## Background
Electricians, painters and ceiling fitters work for hours with their arms raised, and their shoulders tire and wear. A supplier that hires out work equipment to building contractors wants an arm-support exoskeleton for overhead work: a worn frame that helps to hold up both upper arms. A set goes to another wearer almost every week, so it must be quick to fit, clean and repair.

## Goals
Angles count from the hanging arm.
- Peak support of 9.5 N m about each shoulder, and at least 5 N m at 135°.
- Carry 4.3 kg of each arm at the upper-arm cuff, with the arm level.
- Follow the arm at 120°/s.
- No push on an arm that hangs, from 30° behind the body to 10° in front.
- Arms free to move between straight ahead and straight out sideways.
- A full eight-hour shift where there is nowhere to charge anything.
- Weaker support, down to 6 N m, to be fitted by the supplier with ordinary tools.

## Constraints
- 500 sets a year, at a works cost of at most 800 euros.
- At most 4 kg.
- 50 N on each cuff leaves no permanent set.
- Shoulder height adjustable over 100 mm, in steps of 25 mm or less, without tools. Cuff adjustable over 50 mm along the arm, for arms up to 300 mm round.
- Fingers are kept out of moving parts. The support can be switched off for putting on and taking off, and an empty arm unit must not fly up when let go.
- Building dust, sweat and light rain. Cloth round the arms comes off for washing.
- The maker is a small machining and sewing workshop. It can pay for three moulds, and has no tailors for darted, fitted cloth.

# The design

### What the shoulder asks for
4.3 kg at a cuff 200 mm from the shoulder is 4.3 × 9.81 × 0.20 = 8.4 N m. The arm unit's own weight adds an estimated 0.9 N m, so 9.5 N m just covers it, before friction.

The structure's worst case is 50 N down on a level arm reaching outward. With the cuff at its far setting and 85 mm beside its arm unit, the lever to the strut is about 440 mm: 50 × 0.44 = 22 N m.

### Where the lift comes from, and where the load goes

| Choice | Taken | Alternative, and why it loses |
|---|---|---|
| Energy | Gas spring | Motor: 9.5 N m × 2.09 rad/s = 20 W per arm, plus current to hold all shift, a battery and control. This threatens the shift and cost targets |
| Spring | Gas, 700 N | Steel coil: to lose only a tenth of its force over 22.6 mm it needs 226 mm of preload; the whole spring has 165 mm |
| Lever | Cam | Plain 13.3 mm crank: 10° past dead centre it already gives 700 × 0.0133 × sin 10° = 1.6 N m, and 30° behind it pushes back with 4.7 N m |
| Ground | Hips | Shoulder harness: returns 2 × 42 N to the shoulders that need relief |
| Frame | Two back struts | One spine: adds about 140 mm of reach, so 29 N m instead of 22 |

### A lift that lets go of a hanging arm
The cam is fixed to an upright shoulder bracket. Up to 15° its track is a circle about the lift axis, so the spring has no lever. Above that it is a circle of 26.5 mm radius, set 12.5 mm off the axis. The greatest lever is 13.3 mm: 700 N × 13.3 mm = 9.3 N m, and the compressed gas adds a few per cent. At 135° the lever is 8.8 mm, for 6.1 N m.

A 16 mm roller in an acetal crosshead follows the cam. The crosshead slides in the two side plates, so the spring sees no side load. A guide block and a tip block tie the plates into a box against the cuff's twist.

At 120°/s the spring extends at 13.3 mm × 2.09 rad/s = 28 mm/s. Its damping is specified for 80 mm/s there and 30 mm/s at both ends, so it keeps up with the wearer but slows an empty arm. Polyurethane rings on pins end the lift at 35° back and 151° up. A catch on the bracket hooks the hanging arm as the off position.

The housing closes round the cam with a 6 mm slit for 4.9 mm of steel, which no finger enters.

### Links that leave the shoulder free
A shoulder moves as the arm swings, so one fixed pivot would fight it. Two upright swivels, 135 mm apart, let the lift axis follow, and a ball joint under each strut lets the strut tip.

The inner swivel's steel shaft is 10 mm, bored 5 mm: 22 N m ÷ 92 mm³ = 239 MPa, against about 800 MPa for 42CrMo4 at 30 HRC. Its bearings stand 39.4 mm apart, so each takes 22 ÷ 0.0394 = 558 N. That is of the order of the static rating of so thin a bearing, and the proof load must confirm it. One 10 × 19 × 5 flanged bearing serves all twelve places, for the sake of cost.

### Struts that a hirer can reset
A 16 mm tube slides in a 22 mm one. A sprung button finds one of seven holes at 20 mm pitch, which gives 120 mm. A friction clamp would adjust finer, but slips when left loose. Two dowels in a slot keep the button facing its holes and the tubes from parting. The pad's lower loop runs on a flanged ring that stands higher than the button, so webbing can't press it.

The back pads take the strut's bending. At the upper loop, 263 mm above the ball, the outward pull is 22 ÷ 0.263 = 84 N. The loops are stitched through a board, and a back strap joins both pads.

### Cloth without tailors
Belt, straps and pad pockets are cut flat. The double-curved sleeves and back cover are heat-set on lasts, since darts need tailors. The sleeve is held by hook tape, and cuff and sleeve come off after two screws.

### Pieces, materials and processes

| Pieces | Material | Process, and what it asks |
|---|---|---|
| Housing halves | PA6-GF30 | Moulded; 1.5° draft; one symmetrical shape for all four places |
| Cuff shell | PA6-GF30 | Moulded; widens from 56 to 69 mm so that the mould shuts at 3.5°; fits both arms |
| Back pad foam | Cold-cure foam | Third mould, the last that the maker can pay for |
| Lower, upper tube | 6061-T6, 7075-T6 | Sawn from drawn tube, drilled in jigs |
| Link, bracket, blocks | 6061-T6 | Milled; at 1,000 a year a casting die wouldn't pay |
| Side plates, catch | 7075-T6 | Laser-cut; slide slot milled |
| Belt plate, foot brackets | 5052-H32 | Laser-cut; rolled or bent |
| Shafts, axles | 42CrMo4 | Turned, ground |
| Strut heads, foot and spring plugs, spacers | 6061-T6 | Turned |
| Lock buttons, catch bushes | Stainless 303 | Turned |
| Button springs | Stainless 304 | Coiled |
| Pad boards | PP sheet | Die-cut |
| Buffers | Polyurethane | Cut from tube |
| Cam | 16MnCr5 | Milled, case-hardened for the roller |
| Crosshead, guide bush, glide plug, ring | Acetal | Milled or turned |
| Belt, straps, pocket | Nylon cloth, webbing | Laser-cut from the roll |
| Sleeves, back cover | Nylon, stretch knit | Heat-set on lasts, trimmed |
| Flat foams | EVA and other foam | Die-cut |

Gas springs, ball joints, bearings, track rollers, buckles, pins and screws are bought. There are no cables or hoses.

### Putting it together, and hiring it out again
1. Rivet the plate to the belt shell, then line and bind the belt.
2. Build the struts, slide the sewn pads on, fit the heads and ball joints, and bolt the struts to the belt.
3. Bond bearings, with their spacers, into links and brackets. Fit cam, buffers, catch, crosshead, plates and housings.
4. Raise each arm fully, where the spring is slack, and screw in its cartridge.
5. Join links and brackets, draw on the sleeves, screw on the cuffs, and add harness and back cover.

To change the support, the sleeve comes off, the arm is raised and a coin turns out the spring's plug. A 400 N spring fits the same space.

### Check against the brief

| Target | Verdict |
|---|---|
| 9.5 N m peak; 5 N m at 135° | At 135° met by calculation: 6.1 N m. The peak isn't shown: 9.5 N m leaves nothing for seal friction, the spring's force tolerance or cold. Before release the spring's least force must be specified to cover them |
| 4.3 kg at the cuff | Not yet shown at the 200 mm setting: 8.4 + 0.9 = 9.3 of 9.5 N m. Friction may take that margin, so to be tested with the spring's least force. Missed at 230 mm: (9.5 − 0.9) ÷ 0.23 = 37 N, or 3.8 kg. Carrying 4.3 kg there takes 42 × 0.23 + 0.9 = 10.6 N m, more than the 9.5 asked: does the buyer want a stronger spring, or will 3.8 kg do? |
| 120°/s | Met in speed; damping costs some lift, an estimated 8.3 N m left near level; to be tested |
| No push, 30° back to 10° forward | No spring torque from 35° back to 15° forward. Free swing missed: with the outer swivel well bent, the cuff meets the back pad at about 12° back. The strut behind it is in the way too: before release both must be made to clear the cuff to 30° back. A narrower pad presses harder, and a strut set further inboard has more than 22 N m to carry |
| Ahead to sideways | To be tested on wearers; with both arms fully sideways the back pads about meet, and must be reshaped if that stops an arm short |
| Shift without charging | Met: the gas springs need no supply |
| Down to 6 N m | Met: 9.5 × 400 ÷ 700 = 5.4 N m |
| 800 euros | Not costed; parts and working hours must be priced before release. Served by bought springs, one bearing size and shared mouldings; fifteen cloth lasts work against it |
| 4 kg | Met as drawn: budget 3.1 kg; adding up the pieces gives about 3.5 kg. The changes still due must fit in the other 0.5 kg |
| 50 N per cuff | To be proof-loaded while worn. If a strut levers against the end of its ball's cone, a 4 mm bracket would see 22 N m ÷ 99 mm³ = 222 MPa across its stud holes, and yields at about 190. So the bracket is 5 mm thick: 22 N m ÷ 154 mm³ = 143 MPa. That case is still missed until the 2 mm belt plate behind the bracket is worked out for the same load, which is due before release |
| Adjustment | Met: 120 mm in 20 mm steps; 60 mm at the cuff; 103 mm inside the padding, or 324 mm round. The cuff's screws lie behind its pad, so refitting a set for the next wearer is to be timed |
| Fingers; off position | Met by the closed housing, the sleeve over the swivels and the catch; reaching the catch through the sleeve is to be tested |
| Empty arm let go | Missed unless the catch is set first: damped, but still at the top in an estimated 0.45 s, and can strike someone. Before release the lift needs a device that keeps it from rising, from any height, while no arm is in the cuff. A fitter must be able to release it to raise the arm and change the spring, and it adds weight and cost |
| Dust, sweat, rain | Sealed bearings, anodised struts and sleeved arm units; to be tested. The knit isn't waterproof, so the blackened cam and the bare 7075 side plates and catch first need a better finish |
| Washing | Met for sleeves and cuff pads; the cuff's cover and straps are washed on its shell; back pads and belt lining are only wiped |

Three trade-offs remain. The lower tube keeps only 1 mm of wall beside its bush thread: 22 N m ÷ 331 mm³ = 66 MPa, against about 240 MPa for 6061-T6. The spring's damping is a special order, which a spring maker has yet to confirm. The cuff has no pivot of its own and relies on the strut's ball; if it wrings the arm in trials, it needs one.

The changes due before release aren't in the model yet: it still has a belt plate that isn't worked out for a levering strut, a back pad and strut in the cuff's way, a gas spring without a specified least force, a cam, side plates and catch that can corrode, and no device to keep an empty arm from rising.

design.py (build123d, millimetres) builds the pieces and their assembly, and ends with product, the parts list, where each made piece names the folder of its shop programs. Its other words: bodies: what moves as one, the first standing still; joins: how the copies of a body hold; joints: a tree, each at 0 in the pose drawn; stops: copies that meet at the end of a range; followers: pushed along until they touch; springs: their two ends; order: each copy with the way it comes from, and how far; show: about six seconds of the product at work; stands: false if it is held, hung or bolted down; mounted: what a wall, door or bench holds; slings: cloth or cord fast to two bodies; bends: pressed aside as the other moves; carries: the load of its use; yearly: how many are made in a year; spec: the ratings, loads, sizes and flows of such a product; drives: what moves each axis; tools: tool points with their payload. Part 1 of 4:

FILE: design.py
"""Passive arm-support exoskeleton for overhead work: hip belt, two telescopic back struts
two shoulder linkages and two gas-spring arm units in cloth sleeves. The wearer faces +y."""

from bisect import bisect
from copy import copy
from functools import cache
from math import acos, asin, atan, atan2, copysign, cos, degrees, exp, hypot, pi, radians, sin, tan, tanh

from build123d import *


LEFT, RIGHT = -1, 1

# ---- Axes and pose
FOOT_Z, FOOT_OFF, FOOT_TILT = 79, 26, 30  # A0: ball's height, its stand-off from the belt, its cone
FOOT_TURN = 30  # as far as the arm twists a strut; nothing stops it in its ball, so that no push on the cuff can wring it
FOOT_PADDED = 25  # before the cone ends, a strut meets padding: forward the belt's upper edge, inward the other back pad
LEAN_BACK, LEAN_OUT = 5, 3
HEIGHT_MAX, HEIGHT_STEP, HEIGHT_HOLES = 495, 20, 7  # L1: ball to lift axis
HEIGHT_TRAVEL, OVERRUN = HEIGHT_STEP * (HEIGHT_HOLES - 1), 1  # the stops lie beyond the end holes, so that the button always finds them
HEIGHT_RANGE = HEIGHT_MAX - HEIGHT_TRAVEL - OVERRUN, HEIGHT_MAX + OVERRUN
LINK, REACH = 135, 60  # A1 to A2, A2 to A3
INNER_RANGE, OUTER_RANGE, LIFT_RANGE = (-45, 45), (-60, 110), (-35, 151)
CUFF_AT, CUFF_TRAVEL = 200, 60  # L2
POSE = {LEFT: dict(height=495, inner=1, outer=67, lift=115), RIGHT: dict(height=455, inner=28, outer=62, lift=73)}

# ---- Cloth and webbing
CLOTH, WEB, TAPE = 1, 1.5, 0.5
ALLOWANCE, LAP = 10, 14  # so far a panel laps its neighbour at a seam, and at a closure
SKIVE = 1  # the edges of shaped panels are trimmed at a slant: so much shorter are they on the back
BINDING_LAP, BINDING_BULGE = 6, 1  # binding tape lies so far on both faces, and stands so far off the cut edge
BOUND = BINDING_BULGE + TAPE
WAIST_W, BACK_W, STRAP_W, LOOP_W = 50, 38, 25, 20
BAR_D, RAIL_W, LOCK_PITCH = 3, 3, 11  # bars and side rails of buckles and ladder locks
BAR_R = (BAR_D + WEB) / 2  # a strap's middle round a bar
BUCKLE_EXTRA = 25  # a buckle's length from bar to bar, less its strap's width

# ---- Hip belt; its outer face from the middle of the back round to the front
BELT_H, BELT_FOAM, BELT_CORNER, COVER_SAG = 110, 10, 15, 14  # the back cover hangs so far below the belt
BELT_CUT, BELT_T, BELT_Z = BELT_H - 2 * BOUND, WEB + BELT_FOAM + CLOTH, BELT_H / 2 + COVER_SAG
BELT_BACK, BELT_FACET, BELT_SIDE, BELT_TIP = 45, 62, 45, 20
BELT_TURNS = (22, 80), (68, 58), (62, 105)  # angle, radius
BELT_PLATE_H, BELT_PLATE_T, BELT_PLATE_R = 64, 2, 10
FOOT_W, FOOT_T, FOOT_BEND, FOOT_TOP, FOOT_NOSE = 48, 5, 7, 19, 12
FOOT_LEAN = 6  # the ledge slopes, so that the ball's cone is centred on the worn strut to within a degree
STUD_X, STUD_Z, RIVET_X, RIVET_Z = 15, 4, 33, 24  # from the middle of their flats
BALL_D, NECK_D, BALL_THREAD, SOCKET_L, STUD_SHOULDER, STUD_THREAD = 16, 8, 10, 30, 15, 15  # axial ball joint, ball and thread after DIN 71802
BALL_UP, FOOT_HEEL = FOOT_Z - BELT_Z, BELT_PLATE_T + FOOT_T + FOOT_BEND
FOOT_ROOT = BALL_UP + (FOOT_OFF - FOOT_HEEL) * tan(radians(FOOT_LEAN)) - (SOCKET_L - FOOT_BEND) / cos(radians(FOOT_LEAN))  # where the bend leaves the wall
FOOT_LEDGE = (FOOT_OFF - FOOT_HEEL) * cos(radians(FOOT_LEAN)) - (BALL_UP - FOOT_ROOT) * sin(radians(FOOT_LEAN))  # from the bend to the socket
FOOT_CORNER, FOOT_NOSE_R, STUD_D, STUD_L, STUD_HOLE, SOCKET_HOLE = 6, 18, 5, 15, 5.5, 10.5
PLATE_WINDOW, PLATE_WINDOWS = 36, (-22, 22)
# Back cover, a pouch over both struts' feet. Rows: way round from the middle of the back; stand-off and height, from the belt's lower edge,
# of its own lower edge, its belly and its upper edge
COVER = [(0, 1.5, -13.5, 30, 30, 12, 95), (16, 1.5, -13.3, 31, 31, 13, 97), (34, 1.5, -12.5, 33, 35, 17, 105), (62, 1.5, -10, 43, 47, 29, 125), (94, 1.5, -5.8, 52, 60, 44, 152),
         (108, 1.5, -3.3, 53, 66, 48, 160), (122, 1.5, -0.5, 51, 70, 44, 153), (145, 1.2, 2, 41, 70, 23, 130), (166, 1.1, 2.5, 25, 66, 8, 113), (178, 1.1, 2.5, 10, 60, 3, 108),
         (187, 1.1, 2.5, 1.1, 55, 1.2, 107), (197, 1.1, 2.5, 1.1, 55, 1.2, 107)]
WING_END = COVER[-2][0]  # its ends lie under the hems from here on
FLOOR_TO, FLOOR_R = 130, 580  # a crescent, so far round, closes the pouch in front where it hangs below the belt
COVER_SEAM = [(0, 47), (0.3, 47), (0.6, 43), (1, 28)]  # the way of the middle panel's seams, by share of the height
COVER_FOLDS = [(66, 62, -28, 2.5), (140, 38, 48, 2.5), (148, 98, -50, 2)]  # way, height, slant, depth
FOLD_W, FOLD_L = 7, 30  # half the width and length of a soft fold
HEM_W, BAND_H = 20, BELT_H - 4  # the bands over the cover's ends and under the parking tabs
PARK_BAND = STRAP_W, BAND_H - 2 * BINDING_LAP, 1, CLOTH
GUSSET_W, GUSSET_TIP = 60, (48, 22)  # closes the cover in front of the strut
PARK_TOP, PARK_L = 18, 46

# ---- Strut, measured from the ball
LOWER_D, LOWER_WALL, UPPER_D, UPPER_WALL, TUBE_EDGE = 22, 1.5, 16, 2, 0.3
LOWER_BORE, UPPER_BORE = LOWER_D - 2 * LOWER_WALL, UPPER_D - 2 * UPPER_WALL
PLUG_FROM, LOWER_FROM, LOWER_TO, TOP_HOLE = STUD_SHOULDER, 18, 250, 220
COLLAR_W, COLLAR_Z, COLLAR_R = 15, 88, (LOWER_D + CLOTH) / 2  # the self-adhesive hook tape round the strut that holds the cover's peak
PLUG_TOP, PLUG_PIN, PIN_D = 41, 36.5, 3
BUSH_L, BUSH_RIM, BUSH_D, BUSH_PITCH, BUSH_RELIEF_D, BUSH_RELIEF = 16, 3, 20, 1, 18.6, 2  # M20 x 1 in the lower tube
GLIDE_FROM, GLIDE_HEAD, GLIDE_L = PLUG_TOP + HEIGHT_TRAVEL + OVERRUN, 8, 68  # at full height
DOWEL_D = 4
DOWEL_SEAT = DOWEL_D - 0.02
# Two dowels in the upper tube's end, where it isn't bent, run in a slot: they keep the button in line with its holes, and the tubes from parting
KEY_PINS, KEY_SLOT_W = [GLIDE_FROM + GLIDE_HEAD + z for z in (6, 16)], DOWEL_D + 0.3
KEY_SLOT = KEY_PINS[0] - HEIGHT_TRAVEL - 2 * OVERRUN, KEY_PINS[1] + OVERRUN - (KEY_SLOT_W - DOWEL_D) / 2
BUTTON_D, BUTTON_L, BUTTON_RIM_D, BUTTON_RIM, BUTTON_BORE, BUTTON_DEEP = 6, 8.6, 7.2, 1, 4.3, 5.4
BUTTON_BACK, BUTTON_TRAVEL = 3.8, 7.6  # its back from the strut's axis
BUTTON_HOLE, BUTTON_POCKET, BUTTON_DOME = BUTTON_D + 0.2, BUTTON_RIM_D + 0.2, 0.6  # pressed flush, its straight shank still bears 0.85 deep in the wall
DOME_R = (BUTTON_D ** 2 / 4 + BUTTON_DOME ** 2) / (2 * BUTTON_DOME)
BUTTON_SPRING_D, BUTTON_WIRE, BUTTON_COILS, BUTTON_SPRING_FREE = 4, 0.4, 9, 16
LOCK_HOLES, LOCK_SINK = [TOP_HOLE - n * HEIGHT_STEP for n in range(HEIGHT_HOLES)], 7.5  # countersunk, since a fingertip presses into them
# The back pad's lower loop runs between the flanges of a ring that stands higher than the button, so that webbing can't press it
RING_D, RING_BORE, RING_FLANGE_D, RING_FLANGE, RING_L, RING_PIN_L = 26, LOWER_D + 0.25, 29, 1.2, 23, 4
HEAD_SEAT, HEAD_SEAT_L = 13, 35  # in the upper tube's top
HEAD_D, HEAD_RIM, HEAD_L, HEAD_PIN, HEAD_STEM = 29, 5, 30, 15, HEAD_SEAT - 0.2
PLUG_D, PLUG_TAP = LOWER_BORE - 0.2, STUD_THREAD + 3
BUSH_BORE, BUSH_TAP, BUSH_LEAD = UPPER_D + 0.2, BUSH_L + 2 * BUSH_PITCH, 0.7
GLIDE_D, GLIDE_STEM = LOWER_BORE - 0.25, UPPER_BORE - 0.2
PLUG_PIN_L, KEY_PIN_L, HEAD_PIN_L = 22, 18, 16

# ---- Swivels
BIG_BEARING = 10, 12.9, 19, 21  # F6800: bore, inner ring, outside, flange
BIG_SEAT = BIG_BEARING[2] + 0.02  # G7: the bearings are pushed in by hand, in retaining compound
BEARING_W, FLANGE_T, SHIM_T, SPACER_D = 5, 1, 0.5, 12.5
# The spacer alone sets a pair's distance: one flange seats, and the other stays twice this clear, which is more than the rings' widths vary
FLANGE_GAP = 0.2
PILOT_D, PILOT_L = BIG_BEARING[2] - 0.2, 3  # the collar that centres a spacer in the seat until the shaft comes
SHAFT_D, LEAD_IN = BIG_BEARING[0], 0.4
LINK_H, LINK_BOSS, LINK_WEB, LINK_BLEND = 42, 25, 9, 9
WINDOW_L, WINDOW_H, WINDOW_R, WINDOW_PITCH = 42, 26, 7, 49
STACK = LINK_H / 2 + FLANGE_GAP + FLANGE_T + SHIM_T  # half the height of a boss with bearings and shims
STOP_R, STOP_L, STOP_DEEP, NOTCH_R, NOTCH_DEEP = 13, 14, 9, 2.5, 4  # A1's dowel and its notch; at the notch's ends the strut turns with the link
STOP_X, LAND_FROM, LAND_TO = 13, 5, 10  # A2: the back of the bracket's fork, and the link's two flats that meet it
JOURNAL = SHAFT_D - 0.01  # g6 in the bearings, whose inner rings the end screw clamps
SPACER_BORE, SPACER_EDGE, SWIVEL_SPACER_L = SHAFT_D + 0.2, 0.2, 2 * (STACK - SHIM_T - BEARING_W)
SWIVEL_TAP, WASHER_M6, INNER_HEAD_D, INNER_BORE, SHAFT_HEAD_T = 13, 1.6, 12.6, 5, 3
AXLE_D, AXLE_BORE, AXLE_BOLT_L = SHAFT_D + 0.01, 6.1, 70  # A2: a hollow axle, m5 in its bearings, that a bolt clamps in the fork
FORK_PLAY, FORK_LEAD = 0.1, (3, 1)  # the bolt takes up the play; the lead-in, along and across

# ---- Shoulder bracket and lift
BRACKET_W, LUG_T, THROAT_R, BOSS_R = 26, 6, 4.5, 13
THROAT_RELIEFS = [(STOP_X, lug * (STACK - THROAT_R)) for lug in (-1, 1)]
BRACKET_H = STACK + LUG_T
NECK_HOLE, NECK_HOLE_AT = 8, (-28, 10)  # for lightness
HEEL_LIFT, HEEL_OFF = LIFT_RANGE[0] - 2.5, 16.6  # the bracket's underside lies so far beside an arm at this lift
# The cam is a circle about the lift axis up to NEUTRAL, so that a hanging or swinging arm feels no torque; above that it is
# an eccentric circle. The 700 N spring gives 9.5 N m at 85 degrees, and is at its full length when the buffers are met.
NEUTRAL, CAM_OFFSET, CAM_R, CAM_T = 15, 12.5, 26.5, 4.9
CAM_INSIDE, CAM_TIP, CAM_OVERRUN = BOSS_R + 0.05, 4.5, 8  # it sits on the bracket's boss; its track runs so many degrees past the heel's line
CAM_TAIL, CAM_TAIL_R, CAM_SCREW, CAM_PIN = (27, 25.5), 6, (27, 21), (27, 27.5)  # along the heel's line, and beside it
CAM_PIN_L, CAM_POCKET_PLAY = 14, 0.5
CAM_WINDOW, CAM_WINDOWS = 7.5, {31: range(-141, -55, 17), 20.5: range(-149, -13, 27)}  # lightening holes that no finger enters: the angles on each radius
ROLLER_D, ROLLER_W, ROLLER_HUB, ROLLER_PIN_D, ROLLER_PIN_L = 16, 12, 12.5, 5, 30  # NATR5-PP
CROSSHEAD_HALF, CROSSHEAD_BACK, CROSSHEAD_PLAY, TONGUE_H = 9, 24, 0.2, 10
ROLLER_GAP, ROLLER_GAP_END, ROLLER_SEAT, GUIDE_R = ROLLER_W + 0.3, 10.5, ROLLER_PIN_D - 0.05, 2.7
# A pin in each side of the bracket ends the lift both ways: the side plate's ears meet a ring of polyurethane, 95 Shore A, in the slit behind the housing's cheek.
# The pin stands flush with its ring, and so backs all of it.
BUFFER_D, BUFFER_L, BUFFER_R, BUFFER_PIN_D, BUFFER_PIN_L = 10, 3.7, 20, 5, 16
BUFFER_AT, EAR_ANGLE = Vector(BUFFER_R, 0).rotate(Axis.Z, sum(LIFT_RANGE) / 2 + 90), 180 - (LIFT_RANGE[1] - LIFT_RANGE[0]) / 2
# The lift catch is the off position: thumbed over through the sleeve, it hooks the hanging arm's ear. An O-ring, squeezed by a fifth, keeps it on or off.
CATCH_AT, CATCH_SWING, CATCH_HUB, CATCH_HOLE = (-38.5, 15), 13, 6, 6.2
CATCH_STOP, CATCH_STOP_L, THUMB_AT, THUMB_R = (-40.5, 5), 10, (-45, 31), 3.5
TOOTH_ANGLE, TOOTH_ROOT, TOOTH_TIP, TOOTH_BACK = 79, 29, 33, -1  # on the ear: its face from the arm's line, its radii, and its back along the arm
FRICTION_CORD, FRICTION_ROOM = 2, 1.6
CATCH_BUSH_D, CATCH_FLANGE_D, CATCH_FLANGE = 6, 12, 1.5
# The gas spring is a cartridge: with the arm raised it is slack, and comes out at the tip on its plug.
# Springs of 400 and 550 N (5.4 and 7.5 N m) have the same sizes. A tapering groove damps each most where the cam's lever is short.
GAS_TUBE_D, GAS_TUBE_L, GAS_ROD_D, GAS_ROD_L, GAS_LENGTH, GAS_STUD_D, GAS_STUD_L = 18, 100, 8, 92, 165, 6, 9
STUD_SEAT, STUD_LEAD = GAS_STUD_D + 0.2, 1
SHAFT_END, SPIGOT_PLAY, LIFT_TAP = 6, 0.03, 12


def roller_at(lift):
    """From the lift axis to the roller's axis."""
    turn = radians(max(0, lift - NEUTRAL))
    return CAM_OFFSET * cos(turn) + ((CAM_R + ROLLER_D / 2) ** 2 - (CAM_OFFSET * sin(turn)) ** 2) ** 0.5


# ---- Arm unit
PLATE_IN, PLATE_T = BRACKET_W / 2 + FLANGE_GAP + FLANGE_T + SHIM_T, 2.5
PLATE_OUT, CATCH_BUSH_L = PLATE_IN + PLATE_T, FRICTION_ROOM + PLATE_T
SPIGOT_END, BEARING_BACK = PLATE_OUT - 0.2, PLATE_IN - SHIM_T - BEARING_W
PLATE_ROOT, PLATE_HALF, PLATE_TIP, PLATE_FLARE = 13, 17, 223, (76, 95)
GUIDE_SLOT = roller_at(LIFT_RANGE[1]) - CROSSHEAD_HALF - GUIDE_R, roller_at(NEUTRAL) + CROSSHEAD_HALF + GUIDE_R
# Two blocks tie the side plates into a box that takes the cuff's twist: middle, length, and rows of screws from the middle
GUIDE_BLOCK, TIP_BLOCK = (115, 40, (-15, 15)), (PLATE_TIP - 5, 10, (0,))
BLOCK_BORE, BLOCK_WINDOW, BLOCK_SCREW_Z, BLOCK_TAP, BLOCK_HOLE = GAS_TUBE_D + 0.5, 22, 12.5, 9, 4.3
BLOCK_SCREWS = [(at + x, way * BLOCK_SCREW_Z) for at, _, rows in (GUIDE_BLOCK, TIP_BLOCK) for x in rows for way in (-1, 1)]
SPRING_SEAT = roller_at(LIFT_RANGE[1]) + CROSSHEAD_BACK + GAS_LENGTH
CAP_D, CAP_PITCH, CAP_HEAD_D, CAP_TAP, ARM_TIP, COIN_SLOT = 20, 1, 22, GAS_STUD_L + 1.5, 230, (2.5, 2)  # the spring's plug, M20 x 1
SLOT_Z, SLOT_W, CUFF_SCREW = 11, 4.5, 22  # the cuff's screws stand behind its middle
NUT_L, NUT_HALF, NUT_PLAY, NUT_DOWEL_L, NUT_DOWEL_DEEP = 9, 16, 0.3, 8, 5.5
NUT_BORE = GAS_TUBE_D + 1.5  # clear of the spring's tube wherever in its slots' play the block is clamped
SLOT_AT = CUFF_AT - CUFF_SCREW
HOUSING_WALL, HOUSING_EDGE, DRAFT = 2, 2.6, 1.5
HOUSING_H = PLATE_OUT + HOUSING_WALL
HOUSING_EDGE_POINTS, HOUSING_CORNERS = [(0, 16.1), (74, 16.1), (98, 24), (ARM_TIP, 20.5)], (5, 20, 12, 7)
# The walls shut the roller and the crosshead in. The cam passes through a slit that no finger enters, and a cheek covers the ears and buffers.
WALL_FROM, CAM_SLIT, CAM_SLIT_TO, CHEEK_R = 13, 6, 38, TOOTH_TIP + 1
RECESS_D, RECESS, RIBS_AT, RIB_T = 5.4, 0.4, (114, 132), 1.4
HOUSING_SCREWS, HOUSING_THREAD, HOUSING_HOLE, POST_HOLE = (66, 197), 2.5, 2.9, 8.2
CUFF_SPACER_D, CUFF_COLLAR_D, CUFF_HOLE, CUFF_WASHER = 10, 7, 4.2, (4.3, 12, 1)

# ---- Cuff
CUFF_W, CUFF_PAD_W, ARM_D, CUFF_T, CUFF_FOAM = 56, 70, 103, 3.5, 5  # the foam gives for arms of up to 350 round, and the strap draws in on thinner ones
CUFF_PAD_T = CUFF_FOAM + 2 * CLOTH
CUFF_R = ARM_D / 2 + CUFF_PAD_T + TAPE + CUFF_T
CUFF_SIDE, CUFF_TOP, CUFF_DROP, CUFF_WRAP, CUFF_LIP, CUFF_CORNER = 22.5, 25, 15, 175, 9, 7
CUFF_TAPER, CUFF_END_W = 3.5, 69.2  # the shell widens toward its ends, so that the mould's halves shut on each other at this angle
CUFF_SLOT, CUFF_RAIL = 5, 5  # beyond the padding, each end of the shell has a slot and a rail for the strap
CUFF_EAR = CUFF_SLOT + CUFF_RAIL
CUFF_BAR_Z, CUFF_BUCKLE_TILT, CUFF_STRAP_R = 49, 2, 30
CUFF_SPARE = 80  # the strap's folded end, in degrees; let out, it reaches the belt's parking buckle at every height

# ---- Sleeve, from the strut to the arm's tip. Rows: way from A1; height above and below the links' line; half thickness toward the wearer
# and away from him; fullness, from 2 for an ellipse
SLEEVE = [(-21, 42, 42, 17, 17, 2.6), (-10, 42, 42, 18.5, 18.5, 4.4), (0, 42, 42, 18.5, 18.5, 5), (26, 41, 42, 17, 17, 3.3), (52, 40, 42, 17, 17, 3), (95, 41.5, 42.2, 18, 18.5, 2.8),
          (128, 45, 47, 21, 27, 2.7), (150, 48, 48, 24, 29, 2.8), (195, 48, 48, 27, 28, 2.7), (235, 44, 42, 25, 27, 2.4), (280, 38, 37, 23, 25, 2.9),
          (315, 35, 35, 21.5, 22, 3.4), (380, 32, 32, 21.5, 23, 3.4), (420, 30, 30, 21.5, 22, 3.5), (435, 27.5, 27.5, 19.5, 19.5, 3.2), (448, 22.5, 22.5, 17, 17, 3.2)]
SLEEVE_ENDS, SLEEVE_BEND, SLEEVE_PITCH = (24, 31), REACH / 2, 5  # its ends close over these lengths; it bends so far to each side of A2 and A3
SLEEVE_PARTS, SLEEVE_SEAMS = ("Link", "Shoulder", "Arm"), [(93, 0), (226, 24)]  # way and slant of the flat seams on both sides of its stretch part
SLEEVE_FOLDS = [(112, 8, -20, 1.8), (168, 18, 25, 2), (204, 26, -10, 2.2), (222, -18, 20, 2), (250, 14, 38, 2.4), (282, -6, 52, 1.8)]  # way, height, slant, depth
SEAM_EASE = 0.1  # its long seams don't follow lesser slopes than this
INNER, OUTER = 1, -1  # the panel toward the wearer, and the one away from him
STRUT_HOLE, SPACER_SLOT = UPPER_D + 0.5, CUFF_SPACER_D + 1.5
CLOSURE_L, CLOSURE_AT, CLOSURE_R, CLOSURE_ARC = 74, 48, 19, 42  # the hook tape that closes its underside along the link
# Flat pieces: length, width, corner, thickness
HOOK_TAPE, TAPE_AT = (24, 16, 2, WEB), 130
LINK_PAD, LINK_PAD_AT = (40, 36, 6, 10), 39
EDGE_PAD = CLOSURE_L, 19, 2, 10  # under the link; it carries the closure

# ---- Back pads and harness
PAD_W, PAD_H, PAD_T, PAD_R, PAD_EDGE = 114, 150, 23, 22, 9
PAD_Z, PAD_IN, PAD_YAW = 239, 23, 22  # its middle: up the strut, inboard of it; turned to the back's curve
BOARD_T, BOARD_INSET, PAD_TAPER, PAD_FLANGE, POCKET_WRAP = 2, 9, 4, 7, 15
POCKET_H, PAD_PANEL = BOARD_T + 2 * CLOTH, (PAD_W, PAD_H, PAD_R, CLOTH)
BOARD_OUT = 3.5  # the board lies so far outboard, so that only soft edges meet when the pads come together
PAD_BOARD = PAD_W - 2 * (BOARD_INSET + BOARD_OUT), PAD_H - 2 * BOARD_INSET, PAD_R - BOARD_INSET, BOARD_T
PAD_FLAP, PAD_FLAP_AT = (66, 16, 3, CLOTH), (9, 54)  # the band along the pocket's top
LOWER_LOOP_Z, UPPER_LOOP_Z, BACK_STRAP_Z = TOP_HOLE - 1.5 * HEIGHT_STEP, 263, 304
LOWER_LOOP_SEAM, UPPER_LOOP_SEAM = (24, 54), (22, 64)  # from where to where, inboard of the strut, a loop's two ends are box-stitched
SCALLOP_D = 12  # the lower loop lies between two lock holes, and is cut back round both for a fingertip
BACK_SEAM = 40  # so far the back strap lies on each pad; it is box-stitched through pocket and board
TETHER_OVAL, TETHER_FLAT, TETHER_TACK = (10, 8), (12, 3), 12  # hollow-braid cord; so long, its ends are stitched flat
TETHER_WAY = [(27, 4, 150), (45, 2, 138), (53, 1, 117), (45, 3, 95)]  # its slack: inboard of the strut, before it, and up it
PATCH_AT, PATCH_TILT, PATCH_W, PATCH_T, CROSS_ANGLE = (0, -42, 454), 20, 74, 3, 50
SHOULDER_RUN, SHOULDER_TURN, SHOULDER_R, SHOULDER_SKEW, CHEST_RUN = 74, 144, 78, 12, 100
PAD_LOCK_Z, BELT_LOCK_Z, ARMPIT_ANGLE = 397, 144, 64
SHOULDER_PAD_W, SHOULDER_PAD_FROM, SHOULDER_PAD_R, SHOULDER_FOAM = 56, 40, 24, 5
KEEPER_W, BRIDGE_AT, BRIDGE_FOOT, BRIDGE_SLOPE = 12, 63, 8, 25  # keepers; those on the shoulder pads bridge the strap
CHEST_STRAP_AT = 40
SHOULDER_TAIL, SIDE_TAIL, CHEST_TAIL = 60, 80, 50  # free ends, to pull and to let out


# =====================================================================================================
# Courses of straps and belts


def bend(angle, radius, skew):
    """From the start of a strip's bend to its end. The bend's line is turned by skew from square across."""
    centre, drift = copysign(radius, angle), -tan(radians(skew)) * radius * radians(abs(angle))
    return Rot(Z=skew) * Pos(0, drift, centre) * Rot(Y=-angle) * Pos(Z=-centre) * Rot(Z=-skew)


class Course:
    """The way of a straight strip's middle, as runs and bends: x along it, z off its face."""

    def __init__(self, start, width, thick=WEB):
        self.start, self.end, self.width, self.thick = start, start, width, thick
        self.runs, self.bends = [0], []

    def run(self, length):
        on = copy(self)
        on.runs, on.end = [*self.runs[:-1], self.runs[-1] + length], self.end * Pos(X=length)
        return on

    def turn(self, angle, radius, skew=0):
        on = copy(self)
        on.runs, on.bends, on.end = [*self.runs, 0], [*self.bends, (angle, radius, skew)], self.end * bend(angle, radius, skew)
        return on

    def back(self):
        """The same strip, to be carried on from its other end."""
        on = copy(self)
        on.start, on.end, on.runs, on.bends = self.end * Rot(Z=180), self.start * Rot(Z=180), self.runs[::-1], self.bends[::-1]
        return on

    def onto(self, face, radius):
        """Runs on until it meets the XY plane of face, and bends into it."""
        plane = Plane(self.end.inverse() * face)
        n = plane.z_dir
        skew, angle = atan(n.Y / n.X), copysign(acos(n.Z), -n.X)
        return self.run(plane.origin.dot(n) / n.X - radius * tan(abs(angle) / 2) / cos(skew)).turn(degrees(angle), radius, degrees(skew))

    def down_to(self, height):
        return self.run((height - self.end.position.Z) / Plane(self.end).x_dir.Z)

    def tail(self, length):
        """Round the bar of an adjuster, with a free end to pull."""
        return self.turn(180, BAR_R).run(length)

    def doubled(self, *angles):
        """The same, with a long end that lies back along the strap, so far round each of its bends."""
        course = self.tail(self.runs[-1])
        for angle, (_, radius, _), length in zip(angles, self.bends[::-1], [*self.runs[-2:-len(angles) - 1:-1], 4]):
            course = course.turn(angle, radius + 2 * BAR_R).run(length)
        return course

    def eye(self, lap=8, closing=25):
        """Round a bar and back onto itself, where it is bar-tacked."""
        drop = 2 * BAR_R * cos(radians(closing)) - WEB - 0.2
        return self.turn(180 + closing, BAR_R).run(drop / sin(radians(closing))).turn(-closing, BAR_R).run(lap)

    def at(self, way):
        """The place so far along it."""
        here = self.start
        for length, (angle, radius, skew) in zip(self.runs, self.bends):
            arc = radius * radians(abs(angle)) / cos(radians(skew))
            if way <= length:
                break
            if way <= length + arc:
                return here * Pos(X=length) * bend(angle * (way - length) / arc, radius, skew)
            here, way = here * Pos(X=length) * bend(angle, radius, skew), way - length - arc
        return here * Pos(X=way)


class Panel:
    """Cloth that is cut flat and folded. Each flat is a list of corners in the cloth's middle, and has a place: z off the cloth, x away from its fold."""

    def __init__(self, *corners):
        self.flats, self.folds = [[Vector(corner) for corner in corners]], []
        self.places = [Plane(Face(Wire.make_polygon(self.flats[0]))).location]

    def hinge(self, on, a, b):
        """On the edge from a to b of that flat, with x pointing out over it."""
        normal = Plane(self.places[on]).z_dir
        out = (b - a).cross(normal)
        middle = sum(self.flats[on], Vector()) / len(self.flats[on])
        return Plane(a, x_dir=out * copysign(1, out.dot(a - middle)), z_dir=normal).location

    def wrap(self, a, b, angle, radius, length):
        """Turns a mitred flap right round an edge of the first flat."""
        hinge = self.hinge(0, Vector(a), Vector(b))
        end, span = hinge * bend(angle, radius, 0), within(hinge, b).Y
        mitre = copysign(length / 2, span)
        self.attach(0, hinge, angle, radius, [(end * Pos(x, y)).position for x, y in ((0, 0), (0, span), (length, span - mitre), (length, mitre))])

    def attach(self, on, hinge, angle, radius, flat):
        self.folds.append((on, hinge, angle, radius))
        self.flats.append(flat)
        self.places.append(hinge * bend(angle, radius, 0))

    def spans(self, k):
        """From where to where along its line the k-th fold leaves the one flat, and meets the other."""
        on, hinge, *_ = self.folds[k]
        ends = [[p.Y for p in (within(place, corner) for corner in flat) if abs(p.X) < 0.001] for place, flat in ((hinge, self.flats[on]), (self.places[k + 1], self.flats[k + 1]))]
        return [(min(ys), max(ys)) for ys in ends]


def within(place, point):
    return (place.inverse() * Pos(point)).position


def round_hips(out, width, thick, runs):
    """A layer of the belt whose middle lies so far outside the shell's outer face; z points outward."""
    course = Course(Pos(0, -out, BELT_Z) * Rot(X=90), width, thick)
    for _ in (RIGHT, LEFT):
        course = course.run(BELT_BACK)
        for (angle, radius), length in zip(BELT_TURNS, runs):
            course = course.turn(-angle, radius + out).run(length)
        course = course.back()
    return course


BELT_RUNS = BELT_FACET, BELT_SIDE, BELT_TIP
BELT_FACE = round_hips(0, BELT_H, 0, BELT_RUNS)
BELT_ARCS = [radius * radians(angle) for angle, radius in BELT_TURNS]
FACET_WAY = BELT_BACK + BELT_ARCS[0] + BELT_FACET / 2
SIDE_WAY = FACET_WAY + BELT_FACET / 2 + BELT_ARCS[1]


@cache
def on_belt(way):
    """The shell's outer face at half height, so far round from the middle of the back: y up, z outward."""
    return BELT_FACE.at(BELT_BACK + sum(BELT_RUNS) + sum(BELT_ARCS) + way)


class Side:
    """The frames of one side's links, from the belt out to the cuff."""

    def __init__(self, hand):
        self.hand, self.word = hand, "left" if hand == LEFT else "right"
        self.height, self.inner, self.outer, self.lift = POSE[hand].values()
        self.facet = on_belt(hand * FACET_WAY)
        self.socket = self.facet * Pos(0, BALL_UP, FOOT_OFF) * Rot(X=FOOT_LEAN - 90)
        self.strut = Pos(self.socket.position) * Rot(LEAN_BACK, hand * LEAN_OUT, 0)
        self.slider = self.strut * Pos(Z=self.height - HEIGHT_MAX)
        self.button = self.slider * Pos(0, -BUTTON_BACK, TOP_HOLE) * Rot(X=90)
        self.head = self.strut * Pos(Z=self.height) * Rot(Z=90 - 90 * hand)
        self.link = self.head * Pos(Z=-FLANGE_GAP) * Rot(Z=hand * self.inner)
        self.bracket = self.link * Pos(LINK, 0, -FLANGE_GAP) * Rot(Z=hand * self.outer)
        self.pivot = self.bracket * Pos(X=REACH)
        self.catch = self.pivot * Pos(CATCH_AT[0], -hand * BRACKET_W / 2, CATCH_AT[1]) * Rot(X=90 * hand)  # on the bracket's outer side, z outward
        self.arm = self.pivot * Pos(Y=-hand * FLANGE_GAP) * Rot(Y=90 - self.lift)
        self.roller = self.arm * Pos(X=roller_at(self.lift))
        self.gas = self.roller * Pos(X=CROSSHEAD_BACK) * Rot(Y=90)
        self.buffers = either(self.pivot * Pos(BUFFER_AT.X, 0, BUFFER_AT.Y), BRACKET_W / 2)
        medial = Rot(Z=90 - 90 * hand)  # turns +y toward the wearer
        self.sleeve = self.arm * Rot(X=90 - 90 * hand)
        self.cuff = self.arm * Pos(X=CUFF_AT) * medial
        self.clamps = [self.arm * Pos(SLOT_AT, 0, z) * medial * Rot(X=-90) for z in (-SLOT_Z, SLOT_Z)]
        # the face of the pad's pocket, at the strut and at the pad's middle: y up, z to the rear
        self.saddle = self.strut * Rot(Z=hand * PAD_YAW) * Pos(Y=RING_FLANGE_D / 2) * Rot(X=90)
        self.pad = self.saddle * Pos(-hand * PAD_IN, PAD_Z)
        bosses = [place * Rot(X=turn) * Pos(Z=STACK - SHIM_T) for place in (self.head, self.bracket) for turn in (180, 0)]
        self.seats = bosses + either(self.arm, PLATE_IN - SHIM_T)


def either(place, out):
    """Two places, so far out along -y and +y, each with z outward."""
    return [place * Rot(X=turn) * Pos(Z=out) for turn in (90, -90)]


SIDE = {hand: Side(hand) for hand in (LEFT, RIGHT)}
SIDES = list(SIDE.values())
STUDS = [s.facet * Pos(x, STUD_Z) for s in SIDES for x in (-STUD_X, STUD_X)]
RIVETS = [on_belt(way) * Pos(Y=z) for way in (-FACET_WAY, -RIVET_X, RIVET_X, FACET_WAY) for z in (-RIVET_Z, RIVET_Z)]
PATCH = Pos(PATCH_AT) * Rot(X=90 - PATCH_TILT)
LAID = Pos(Z=WEB / 2)  # from a face to the middle of webbing that lies on it

BELT_SHELL = round_hips(-WEB / 2, BELT_CUT, WEB, BELT_RUNS)
BELT_CORE = round_hips(-WEB - BELT_FOAM / 2, BELT_CUT, BELT_FOAM, BELT_RUNS)
BELT_LINING = round_hips(CLOTH / 2 - BELT_T, BELT_CUT, CLOTH, BELT_RUNS)
HEM_OUT = TAPE + 1.5 * CLOTH + 0.2
HEM_R = BELT_TURNS[1][1] + HEM_OUT
COVER_HEM = Course(on_belt(WING_END) * Pos(Z=HEM_OUT), BAND_H, CLOTH).run(1).turn(-degrees((HEM_W - 2) / HEM_R), HEM_R).run(1)
BELT_PLATE = round_hips(BELT_PLATE_T / 2, BELT_PLATE_H, BELT_PLATE_T, (BELT_FACET,))


def fixed_end(lock, width):
    """A tab that starts with an eye on a ladder lock's second bar and leads away from the lock."""
    return Course(lock * Pos(X=LOCK_PITCH) * Rot(Z=180), width).eye().back()


def waist_strap():
    """Sewn along the belt's front curve; it runs on to the buckle. The left one is the same, turned over."""
    angle, radius = BELT_TURNS[2]
    course = Course(on_belt(SIDE_WAY + BELT_SIDE - 2) * Pos(Z=TAPE) * LAID, WAIST_W).run(2).turn(-angle, radius + TAPE + WEB / 2).run(BELT_TIP).turn(angle - 90, 40)
    return course.run(course.end.position.X - (WAIST_W + BUCKLE_EXTRA) / 2)


WAIST_BUCKLE = waist_strap().end * Pos(Z=BAR_R)
WAIST_STRAP = waist_strap().doubled(28, 30)
PARK_AT = SIDE_WAY + 26
PARK_TAB = Course(Pos(Y=PARK_TOP) * Rot(Z=90) * LAID, STRAP_W).eye(15).back().run(PARK_L).eye(15)

# the back strap lies in a plane just behind the pads' inner edges
BACK_PLANE = Pos(0, (SIDE[RIGHT].pad * Pos(X=-PAD_W / 2 + 2) * LAID).position.Y, BACK_STRAP_Z) * Rot(X=90 + LEAN_BACK)
BACK_LOCK = BACK_PLANE * Pos(X=-19) * Rot(Z=180)
BACK_STRAP = Course(BACK_LOCK, BACK_W).tail(52).back().onto(SIDE[RIGHT].pad * LAID, 10).run(BACK_SEAM)
BACK_TAB = fixed_end(BACK_LOCK, BACK_W).onto(SIDE[LEFT].pad * LAID, 10).run(BACK_SEAM)
KEEPER_R = BAR_R + WEB / 2 + CLOTH / 2


def keeper(width):
    """A loop round a strap and its doubled end."""
    return Course(Pos(0.2, 0, BAR_R - KEEPER_R), KEEPER_W, CLOTH).run(width / 2 - 0.2).turn(180, KEEPER_R).run(width).turn(180, KEEPER_R).run(width / 2 - 0.2)


def shoulder_keeper():
    """Sewn to the shoulder pad on both sides of the strap."""
    ramp = (WEB - 2 * BAR_R * (1 - cos(radians(BRIDGE_SLOPE)))) / sin(radians(BRIDGE_SLOPE))
    course = Course(Pos(Z=(WEB + CLOTH) / 2), KEEPER_W, CLOTH)
    for _ in (RIGHT, LEFT):
        course = course.run(STRAP_W / 2).turn(-BRIDGE_SLOPE, BAR_R).run(ramp).turn(BRIDGE_SLOPE, BAR_R).run(BRIDGE_FOOT).back()
    return course


def crossing(hand):
    """The strap of that shoulder in the middle of the patch: the right one behind it, the left one before it."""
    return PATCH * Pos(Z=hand * (PATCH_T + WEB) / 2) * Rot(Z=90 - hand * (90 - CROSS_ANGLE))


def over_shoulder(hand, start, below, width, thick, front):
    course = Course(crossing(hand) * Pos(start, 0, -below), width, thick).run(SHOULDER_RUN - start)
    return course.turn(-SHOULDER_TURN, SHOULDER_R - below, hand * SHOULDER_SKEW).run(front)


def chest_lock(hand):
    """On a tab that is sewn to the shoulder strap's end and points to the armpit."""
    seat = over_shoulder(hand, 0, 0, STRAP_W, WEB, CHEST_RUN - 14).end * Pos(Z=WEB)
    return seat * Rot(Z=-hand * ARMPIT_ANGLE) * Pos(X=LOCK_PITCH + 21) * Rot(Z=180)


def to_far_pad(hand):
    return over_shoulder(hand, 0, 0, STRAP_W, WEB, CHEST_RUN).back().onto(SIDE[-hand].pad * LAID, 8).down_to(PAD_LOCK_Z)


def shoulder_strap(hand):
    return to_far_pad(hand).tail(SHOULDER_TAIL)


def shoulder_layer(hand, layer):
    """0 the cloth under the strap, 1 the foam, 2 the lining."""
    thick = CLOTH, SHOULDER_FOAM, CLOTH
    return over_shoulder(hand, SHOULDER_PAD_FROM, WEB / 2 + TAPE + sum(thick[:layer]) + thick[layer] / 2, SHOULDER_PAD_W, thick[layer], CHEST_RUN + 4)


def shoulder_tab(hand):
    """Grey webbing on top of the shoulder, by which the harness is picked up."""
    return Course(crossing(hand) * Pos(SHOULDER_RUN - 4, 0, WEB), LOOP_W).run(4).turn(-26, SHOULDER_R + WEB, hand * SHOULDER_SKEW).run(4)


SIDE_STRAP_WAY = [(30, 75, 32, 33), (41, 34, 39, 49), (28, 35, 40, 62)]  # run, then a bend's angle, radius and skew


def under_arm(hand):
    course = Course(chest_lock(hand), STRAP_W).tail(SIDE_TAIL).back()
    for length, angle, radius, skew in SIDE_STRAP_WAY:
        course = course.run(length).turn(-angle, radius, -hand * skew)
    return course.onto(on_belt(0) * Pos(Z=TAPE) * LAID, 40).down_to(BELT_LOCK_Z)


def side_strap(hand):
    return under_arm(hand).tail(SIDE_TAIL / 2)


def chest_seat(hand):
    return over_shoulder(hand, 0, 0, STRAP_W, WEB, CHEST_STRAP_AT).end * Pos(Z=WEB)


CHEST_MIDDLE = (chest_seat(LEFT) * Pos(Y=-48)).position
CHEST_BUCKLE = Pos((LOOP_W + BUCKLE_EXTRA) / 2, CHEST_MIDDLE.Y, CHEST_MIDDLE.Z) * Rot(Z=180) * Rot(X=77)


def chest_strap(hand):
    """From the buckle's bar out onto the shoulder strap."""
    bar = CHEST_BUCKLE * Pos((1 - hand) * (LOOP_W + BUCKLE_EXTRA) / 2, 0, -BAR_R) * Rot(Z=90 - 90 * hand)
    course = Course(bar, LOOP_W).tail(CHEST_TAIL).back().onto(chest_seat(hand), 10)
    return course.run(abs((chest_seat(hand).inverse() * course.end).position.Y) + STRAP_W / 2)


GUSSET = Course(Pos(0, BELT_H / 2 - LAP, TAPE + CLOTH / 2) * Rot(Z=90), GUSSET_W, CLOTH).run(LAP).turn(23, 6).run(51)
COLLAR = Course(Pos(-1, 0, -COLLAR_R), COLLAR_W, CLOTH).run(1).turn(348, COLLAR_R).run(1)


def strut_loop(inside_r, seam):
    """A closed eye round the strut. Both ends lie on each other inboard of it, and are box-stitched through pocket and board, so that
    the strut's outward pull (85 N at most) loads the stitches in shear and passes through the board into the back strap."""
    (throat, end), r = seam, inside_r + WEB / 2

    def leg(height, side):
        """Slope and length from the throat's bend to the strut's near side (-1) or far side (1)."""
        rise, across = RING_FLANGE_D / 2 - height - BAR_R, BAR_R + side * r
        return degrees(atan2(rise, throat) + asin(across / hypot(throat, rise))), (throat ** 2 + rise ** 2 - across ** 2) ** 0.5

    (near, near_l), (far, far_l) = leg(WEB / 2, -1), leg(1.5 * WEB + 0.1, 1)
    course = Course(Pos(X=-end) * LAID, LOOP_W).run(end - throat)
    course = course.turn(near, BAR_R) if near > 1 else course
    return course.run(near_l).turn(180 + far - near, r).run(far_l).turn(-far, BAR_R).run(end - throat)


LOWER_LOOP = strut_loop(RING_D / 2, LOWER_LOOP_SEAM)
SCALLOPS = [Pos(0, way * HEIGHT_STEP / 2, RING_FLANGE_D / 2) * Rot(Y=-PAD_YAW) * Pos(Z=RING_D / 2) * LAID for way in (-1, 1)]
UPPER_LOOP = strut_loop(UPPER_D / 2 + 0.3, UPPER_LOOP_SEAM)


def round_arm(inward, width, thick, ear=0):
    """A layer of the cuff whose middle lies so far inside the shell's outer face, and which is longer than the padding by ear at each end."""
    start = Plane((0, CUFF_SIDE + inward, CUFF_TOP + ear), x_dir=(0, 0, -1), z_dir=(0, 1, 0)).location
    return Course(start, width, thick).run(CUFF_TOP + ear + CUFF_DROP).turn(CUFF_WRAP, CUFF_R - inward).run(CUFF_LIP + ear)


CUFF_TAPE = round_arm(CUFF_T + TAPE / 2, STRAP_W, TAPE, -BOUND - BINDING_LAP - 0.5)
CUFF_BACKING, CUFF_PAD, CUFF_LINING = (round_arm(CUFF_T + TAPE + inward, CUFF_PAD_W, thick, -BOUND)
                                       for inward, thick in ((CLOTH / 2, CLOTH), (CUFF_PAD_T / 2, CUFF_FOAM), (CUFF_PAD_T - CLOTH / 2, CLOTH)))
CUFF_COVER = Course(round_arm(-CLOTH / 2, CUFF_W, CLOTH).back().start, CUFF_W, CLOTH).run(CUFF_LIP).turn(CUFF_WRAP - 15, CUFF_R + CLOTH / 2).run(2)
CUFF_HOLES = [Pos(x, CUFF_SIDE, z) * Rot(X=-90) for x in (-CUFF_SCREW, CUFF_SCREW) for z in (-SLOT_Z, SLOT_Z)]
CUFF_BAND = round_arm(CUFF_T / 2, CUFF_END_W, CUFF_T, CUFF_EAR)
CUFF_SLOTS = [end * Pos(X=CUFF_RAIL + CUFF_SLOT / 2) * Rot(Y=90 - CUFF_WRAP / 2) for end in (CUFF_BAND.start, CUFF_BAND.back().start)]
CUFF_BAR = Plane((0, CUFF_SIDE - WEB / 2 + 2 * BAR_R, CUFF_BAR_Z), x_dir=(0, 0, 1), z_dir=(0, -1, 0)).location
TAB_L = CUFF_BAR_Z - CUFF_TOP - CUFF_SLOT
# a closed loop round the buckle's bar and the shell's rail, bar-tacked where its ends lap
CUFF_TAB = Course(CUFF_BAR, STRAP_W).tail(TAB_L).turn(180, BAR_R + WEB / 2 + 0.1).run(TAB_L - 4).back().run(TAB_L - CUFF_RAIL - 0.5)
CUFF_BUCKLE = CUFF_BAR * Pos(Z=BAR_R) * Rot(Y=90 - CUFF_BUCKLE_TILT)


def cuff_strap(lap=10, closing=25):
    """Passes round the rail at the shell's lip and is bar-tacked to itself; its other end is folded outside the buckle."""
    bar = CUFF_BUCKLE * Pos(X=STRAP_W + BUCKLE_EXTRA) * Rot(Y=CUFF_BUCKLE_TILT) * Pos(Z=-BAR_R)
    lip, rail_r = round_arm(-WEB / 2, STRAP_W, WEB, CUFF_SLOT).end * Rot(X=180), (CUFF_T + WEB) / 2
    drop = 2 * rail_r - WEB - 0.2 - 2 * BAR_R * (1 - cos(radians(closing)))
    course = Course(bar, STRAP_W).onto(lip, CUFF_STRAP_R)
    course = course.run((lip.inverse() * course.end).position.X).turn(-180, rail_r).run(CUFF_RAIL + 0.5)
    course = course.turn(-closing, BAR_R).run(drop / sin(radians(closing))).turn(closing, BAR_R).run(lap).back().doubled(CUFF_SPARE)
    return course.turn(-180, BAR_R).run(4).turn(-CUFF_SPARE, CUFF_STRAP_R + 4 * BAR_R).run(30)


# =====================================================================================================
# Features that several pieces share

UP = Align.CENTER, Align.CENTER, Align.MIN
DOWN = Align.CENTER, Align.CENTER, Align.MAX


def flat_corners(course, k, nose=None):
    """The corners of a strip's k-th flat, between its bend lines. nose: (along, across) cut off the far end's corners."""
    skews = [0, *(skew for _, _, skew in course.bends), 0]
    half, length = course.width / 2, course.runs[k]
    before, after = (half * tan(radians(skew)) for skew in skews[k:k + 2])
    far = [(length + after, -half), (length - after, half)]
    if nose and k == len(course.bends):
        far = [(length - nose[0], -half), (length, nose[1] - half), (length, half - nose[1]), (length - nose[0], half)]
    return [(-before, half), (before, -half), *far]


def stretches(course, corner, nose):
    """The solids of a strip's flats and bends, one after the other."""
    here = course.start
    for k, length in enumerate(course.runs):
        with BuildPart() as stretch:
            with BuildSketch(Plane.XY.offset(-course.thick / 2)) as flat:
                Polygon(*flat_corners(course, k, nose), align=None)
                if corner and k in (0, len(course.bends)):
                    ends = flat.vertices().sort_by(Axis.X)
                    fillet(ends[-2:] if k else ends[:2], corner)
            extrude(amount=course.thick)
        yield here * stretch.solid()
        here = here * Pos(X=length)
        for angle, radius, skew in course.bends[k:k + 1]:
            cut = Face.make_rect(course.width / cos(radians(skew)), course.thick, Plane.YZ).moved(Rot(Z=skew))
            with BuildPart() as stretch:
                if abs(skew) < 0.001:
                    revolve(cut, Axis((0, 0, copysign(radius, angle)), (0, -angle, 0)), abs(angle))
                else:
                    steps = 4 + round(abs(angle) / 12)
                    loft([cut.moved(bend(angle * n / steps, radius, skew)) for n in range(steps + 1)])
            yield here * stretch.solid()
            here = here * bend(angle, radius, skew)


def strip(course, corner=0, nose=None, holes=()):
    """A strip laid along its course, with corners of that radius at its ends; holes are (place, diameter)."""
    first, *rest = stretches(course, corner, nose)
    with BuildPart() as piece:
        add(first.fuse(*rest, glue=True, tol=0.001))
        for place, d in holes:
            with Locations(place):
                Cylinder(d / 2, 30, mode=Mode.SUBTRACT)
    return piece.part


def lofted(sections):
    return loft(sections, mode=Mode.PRIVATE).solid()

def sizes_at(rows, at):
    """A row at that place, on curves that pass through the given rows and never overshoot them."""
    k = min(max(bisect([row[0] for row in rows], at), 1), len(rows) - 1)

    def rates(n):
        a, b = rows[min(max(n, 1), len(rows) - 1) - 1:][:2]
        return [(v - u) / (b[0] - a[0]) for u, v in zip(a[1:], b[1:])]

    first, last = ([2 * p * q / (p + q) if p * q > 0 else 0 for p, q in zip(rates(n), rates(n + 1))] for n in (k - 1, k))
    step = rows[k][0] - rows[k - 1][0]
    t = (at - rows[k - 1][0]) / step
    return [a + (b - a) * t * t * (3 - 2 * t) + step * t * (1 - t) * (p * (1 - t) - q * t) for a, b, p, q in zip(rows[k - 1][1:], rows[k][1:], first, last)]


def swell(folds, x, z):
    """How far soft folds lift the cloth at that place."""
    offs = [(Vector(x - way, z - height).rotate(Axis.Z, slant), depth) for way, height, slant, depth in folds if abs(x - way) < 3 * FOLD_L]
    return sum(depth * exp(-(off.X / FOLD_W) ** 2 - (off.Y / FOLD_L) ** 2) for off, depth in offs)


def shares(count):
    return [n / count for n in range(count + 1)]


def draped(sections):
    """Cloth lofted through sections; each is a row of points on its back and a row on its face."""
    curves = [[Edge.make_spline(list(row), parameters=shares(len(row) - 1)) for row in section] for section in sections]
    rims = [Wire([back, Edge.make_line(back @ 1, face @ 1), face, Edge.make_line(face @ 0, back @ 0)]) for back, face in curves]
    ends = [Face.make_surface_from_curves(*curves[k]) for k in (0, -1)]
    with BuildPart() as piece:
        add(Solid(Shell([*Shell.make_loft(rims).faces(), *ends])).fix())
    return piece.part


def folded(panel):
    """A panel's flats and the rounds between them."""
    solids = [Solid.extrude(Face(Wire.make_polygon(flat)), Plane(place).z_dir * CLOTH).moved(Pos(Plane(place).z_dir * -CLOTH / 2)) for flat, place in zip(panel.flats, panel.places)]
    for k, (_, hinge, angle, radius) in enumerate(panel.folds):
        sections = []
        for share in (n / 8 for n in range(9)):
            low, high = (a + (b - a) * share ** 2 for a, b in zip(*panel.spans(k)))
            sections.append(hinge * bend(angle * share, radius, 0) * Pos(Y=(low + high) / 2) * Face.make_rect(high - low, CLOTH, Plane.YZ))
        solids.append(lofted(sections))
    with BuildPart() as piece:
        add(solids[0].fuse(*solids[1:], glue=True, tol=0.001))
    return piece.part


def binding(course, thick, corner):
    """Tape folded round the whole edge of a pad of that thickness, and stitched through all its layers."""
    half, bulge = course.width / 2, min(BINDING_BULGE, thick / 4)
    with BuildSketch(Plane.YZ) as section:
        for grown, mode in (TAPE, Mode.ADD), (0, Mode.SUBTRACT):
            with BuildLine():
                high = thick / 2 + grown
                laps = Polyline((grown / 2, high), (-BINDING_LAP, high), (-BINDING_LAP, -high), (grown / 2, -high))
                ThreePointArc(laps @ 1, (bulge + grown, 0), laps @ 0)
            make_face(mode=mode)
    tape, lengths = section.sketch.face(), []
    for side in course, course.back():
        start, end = side.start * Pos(corner, half - corner), side.end * Pos(-corner, half - corner)
        lengths += [Solid.revolve(centre * Pos(Y=corner) * tape, 90, Axis(centre.position, Plane(centre).z_dir * way)) for centre, way in ((start, 1), (end, -1))]
        lengths.append(Solid.extrude(start * Rot(Z=90) * Pos(Y=corner) * tape, Plane(start).y_dir * 2 * (corner - half)))
        here, last = side.start, start * Pos(Y=corner) * tape
        for length, (angle, radius, skew) in zip(side.runs, side.bends):
            here, steps = here * Pos(X=length), 4 + round(abs(angle) / 12)
            sections = [here * bend(angle * n / steps, radius, skew) * Rot(Z=skew) * Pos(Y=half / cos(radians(skew))) * tape for n in range(steps + 1)]
            lengths += [lofted([last, sections[0]]), lofted(sections)]
            here, last = here * bend(angle, radius, skew), sections[-1]
        lengths.append(lofted([last, end * Pos(Y=corner) * tape]))
    with BuildPart() as piece:
        add(lengths[0].fuse(*lengths[1:], glue=True, tol=0.001))
    return piece.part


def blank(length, width, corner, thick):
    with BuildPart() as piece:
        with BuildSketch():
            RectangleRounded(length, width, corner)
        extrude(amount=thick)
    return piece.part


def turned(*steps, bore=0, start=0, edge=LEAD_IN):
    """A stepped round piece along z: (diameter, up to z) for each step, with a lead-in at both ends."""
    with BuildPart() as piece:
        for d, end in steps:
            with Locations((0, 0, start)):
                Cylinder(d / 2, end - start, align=UP)
            start = end
        if edge:
            rims = piece.edges().filter_by(GeomType.CIRCLE).group_by(Axis.Z)
            chamfer(rims[0] + rims[-1], edge)
        if bore:
            with Locations((0, 0, end)):
                Hole(bore / 2)
    return piece.part


def cross_holes(piece, through=(), rear=(), fore_aft=()):
    """(height, diameter) of holes right through along x, of holes in the rear wall, and of holes right through along y."""
    with BuildPart() as drilled:
        add(piece)
        for z, d in through:
            with Locations(Pos(Z=z) * Rot(Y=90)):
                Cylinder(d / 2, 2 * LOWER_D, mode=Mode.SUBTRACT)
        for z, d in fore_aft:
            with Locations(Pos(Z=z) * Rot(X=90)):
                Cylinder(d / 2, 2 * LOWER_D, mode=Mode.SUBTRACT)
        for z, d in rear:
            with Locations(Pos(Z=z) * Rot(X=90)):
                Cylinder(d / 2, LOWER_D, align=UP, mode=Mode.SUBTRACT)
    return drilled.part


def spanner_flats(piece, across, start, length):
    with BuildPart() as milled:
        add(piece)
        with Locations((0, -across, start), (0, across, start)):
            Box(2 * across, across, length, align=UP, mode=Mode.SUBTRACT)
    return milled.part


def tapped_sides(spots, depth, d=4, sides=(0, 1), out=PLATE_IN):
    """Blind holes at these (x, z) in the faces of a block that lie against the side plates: 0 is the face on -y, 1 that on +y."""
    with BuildPart() as holes:
        with Locations(*(either(Pos(x, 0, z), out)[side] for x, z in spots for side in sides)):
            Cylinder(d / 2, depth, align=DOWN)
    return holes.part


def stop_notch(first, last):
    """The curved notch in which a stop dowel swings between two angles"""
    play = NOTCH_R - DOWEL_D / 2
    short = 2 * degrees(asin(play / 2 / STOP_R))
    with BuildSketch() as notch:
        with BuildLine(mode=Mode.PRIVATE) as middle:
            CenterArc((0, 0), STOP_R, first + short, last - first - 2 * short)
        SlotArc(middle.wire(), 2 * NOTCH_R)
    return notch.face()


# =====================================================================================================
# Hip belt

SHELL_HOLES = [(place, 4.2) for place in RIVETS]
CORE_HOLES = [(place, 10) for place in RIVETS]
PLATE_HOLES = [(place, 4.1) for place in RIVETS] + [(on_belt(way), PLATE_WINDOW) for way in PLATE_WINDOWS]


def make_belt_shell():
    return strip(BELT_SHELL, BELT_CORNER, holes=SHELL_HOLES)


def make_belt_foam():
    return strip(BELT_CORE, BELT_CORNER, holes=CORE_HOLES)


def make_belt_lining():
    return strip(BELT_LINING, BELT_CORNER)


def make_belt_binding():
    return binding(round_hips(-BELT_T / 2, BELT_CUT, BELT_T, BELT_RUNS), BELT_T, BELT_CORNER)


def make_belt_plate():
    return strip(BELT_PLATE, BELT_PLATE_R, holes=PLATE_HOLES + [(place, STUD_D) for place in STUDS])


def make_foot_bracket():
    """The angle that carries the ball joint: y up from the belt's middle, z out from the shell"""
    with BuildPart() as piece:
        with BuildSketch(Plane.XY.offset(BELT_PLATE_T)) as wall:
            with Locations((0, FOOT_TOP)):
                Rectangle(FOOT_W, FOOT_TOP - FOOT_ROOT, align=(Align.CENTER, Align.MAX))
            fillet(wall.vertices().group_by(Axis.Y)[-1], FOOT_CORNER)
            with Locations((-STUD_X, STUD_Z), (STUD_X, STUD_Z)):
                Circle(STUD_HOLE / 2, mode=Mode.SUBTRACT)
        extrude(amount=FOOT_T)
        revolve(piece.faces().sort_by(Axis.Y)[0], Axis((0, FOOT_ROOT, FOOT_HEEL), (-1, 0, 0)), 90 - FOOT_LEAN)
        with BuildSketch(Plane(Pos(0, BALL_UP, FOOT_OFF) * Rot(X=90 + FOOT_LEAN) * Pos(Z=SOCKET_L))) as ledge:
            with Locations((0, -FOOT_LEDGE)):
                Rectangle(FOOT_W, FOOT_LEDGE + FOOT_NOSE, align=(Align.CENTER, Align.MIN))
            fillet(ledge.vertices().group_by(Axis.Y)[-1], FOOT_NOSE_R)
            Circle(SOCKET_HOLE / 2, mode=Mode.SUBTRACT)
        extrude(amount=FOOT_T)
    return piece.part


def cover_point(way, share):
    """The middle of the cover's cloth, so far round the belt: share is 0 at its lower edge, a half at its belly and 1 at its upper edge."""
    sizes = sizes_at([(-COVER[1][0], *COVER[1][1:]), *COVER], abs(way))
    heel, belly, top = (Vector(sizes[k:k + 2]) for k in (0, 2, 4))
    upright = Vector(0, top.Y / 4)
    if share < 0.5:
        t, (a, b, c, d) = 2 * share, (heel, heel + Vector(0.8 * (belly - heel).X, (belly - heel).Y / 8), belly - upright, belly)
    else:
        t, (a, b, c, d) = 2 * share - 1, (belly, belly + upright, (belly + upright + top) / 2, top)
    out, high, _ = a * (1 - t) ** 3 + b * 3 * t * (1 - t) ** 2 + c * 3 * t * t * (1 - t) + d * t ** 3
    slack = 4 * share * (1 - share) * min(1, (belly.X - heel.X) / FOLD_L)
    return (on_belt(way) * Pos(0, high - BELT_H / 2, out + slack * swell(COVER_FOLDS, abs(way), high))).position


def on_cover(way, share):
    """There, with x toward the upper edge and z outward."""
    here = cover_point(way, share)
    up = cover_point(way, share + 0.001) - here
    return Plane(here, x_dir=up, z_dir=(cover_point(way + 0.1, share) - cover_point(way - 0.1, share)).cross(up))


def cover_sections(way_at, count, under=0):
    """Of a panel that lies so far under the cover's middle; they are closest at its seams."""
    def layers(across, share):
        seam, = sizes_at(COVER_SEAM, share)
        place, onward = on_cover(way_at(across, seam), share), copysign(1, way_at(1, seam))
        return place.from_local_coords((SKIVE * (1 - 2 * share), SKIVE * onward * (2 * across - 1), -under - CLOTH / 2)), place.from_local_coords((0, 0, CLOTH / 2 - under))

    return [list(zip(*(layers(sin(step * pi / 2) ** 2, share) for share in shares(24)))) for step in shares(count)]


def wing_sections(hand):
    return cover_sections(lambda across, seam: hand * (seam + across * (COVER[-1][0] - seam)), 46)


def middle_sections():
    """Its allowances lie under the wings."""
    return cover_sections(lambda across, seam: (2 * across - 1) * (seam + ALLOWANCE), 24, CLOTH)


def make_cover_middle():
    return draped(middle_sections())


def make_cover_wing(hand):
    return draped(wing_sections(hand))


FLOOR_OUT = TAPE + CLOTH / 2
FLOOR_BEND = -BELT_TURNS[0][0], BELT_TURNS[0][1] + FLOOR_OUT
FLOOR_WING = FLOOR_TO - BELT_BACK - BELT_ARCS[0]
COVER_FLOOR = Course(on_belt(-FLOOR_TO) * Pos(0, -BELT_H / 2 - COVER_SAG / 2, FLOOR_OUT), COVER_SAG + 2 * BINDING_LAP, CLOTH)
COVER_FLOOR = COVER_FLOOR.run(FLOOR_WING).turn(*FLOOR_BEND).run(2 * BELT_BACK).turn(*FLOOR_BEND).run(FLOOR_WING)


def floor_seam():
    """Places along the crescent's lower edge."""
    ways = [(2 * share - 1) * (FLOOR_TO + 2) for share in shares(24)]
    return [on_belt(way) * Pos(0, FLOOR_R - (FLOOR_R ** 2 - way ** 2) ** 0.5 - BELT_Z, FLOOR_OUT) for way in ways]
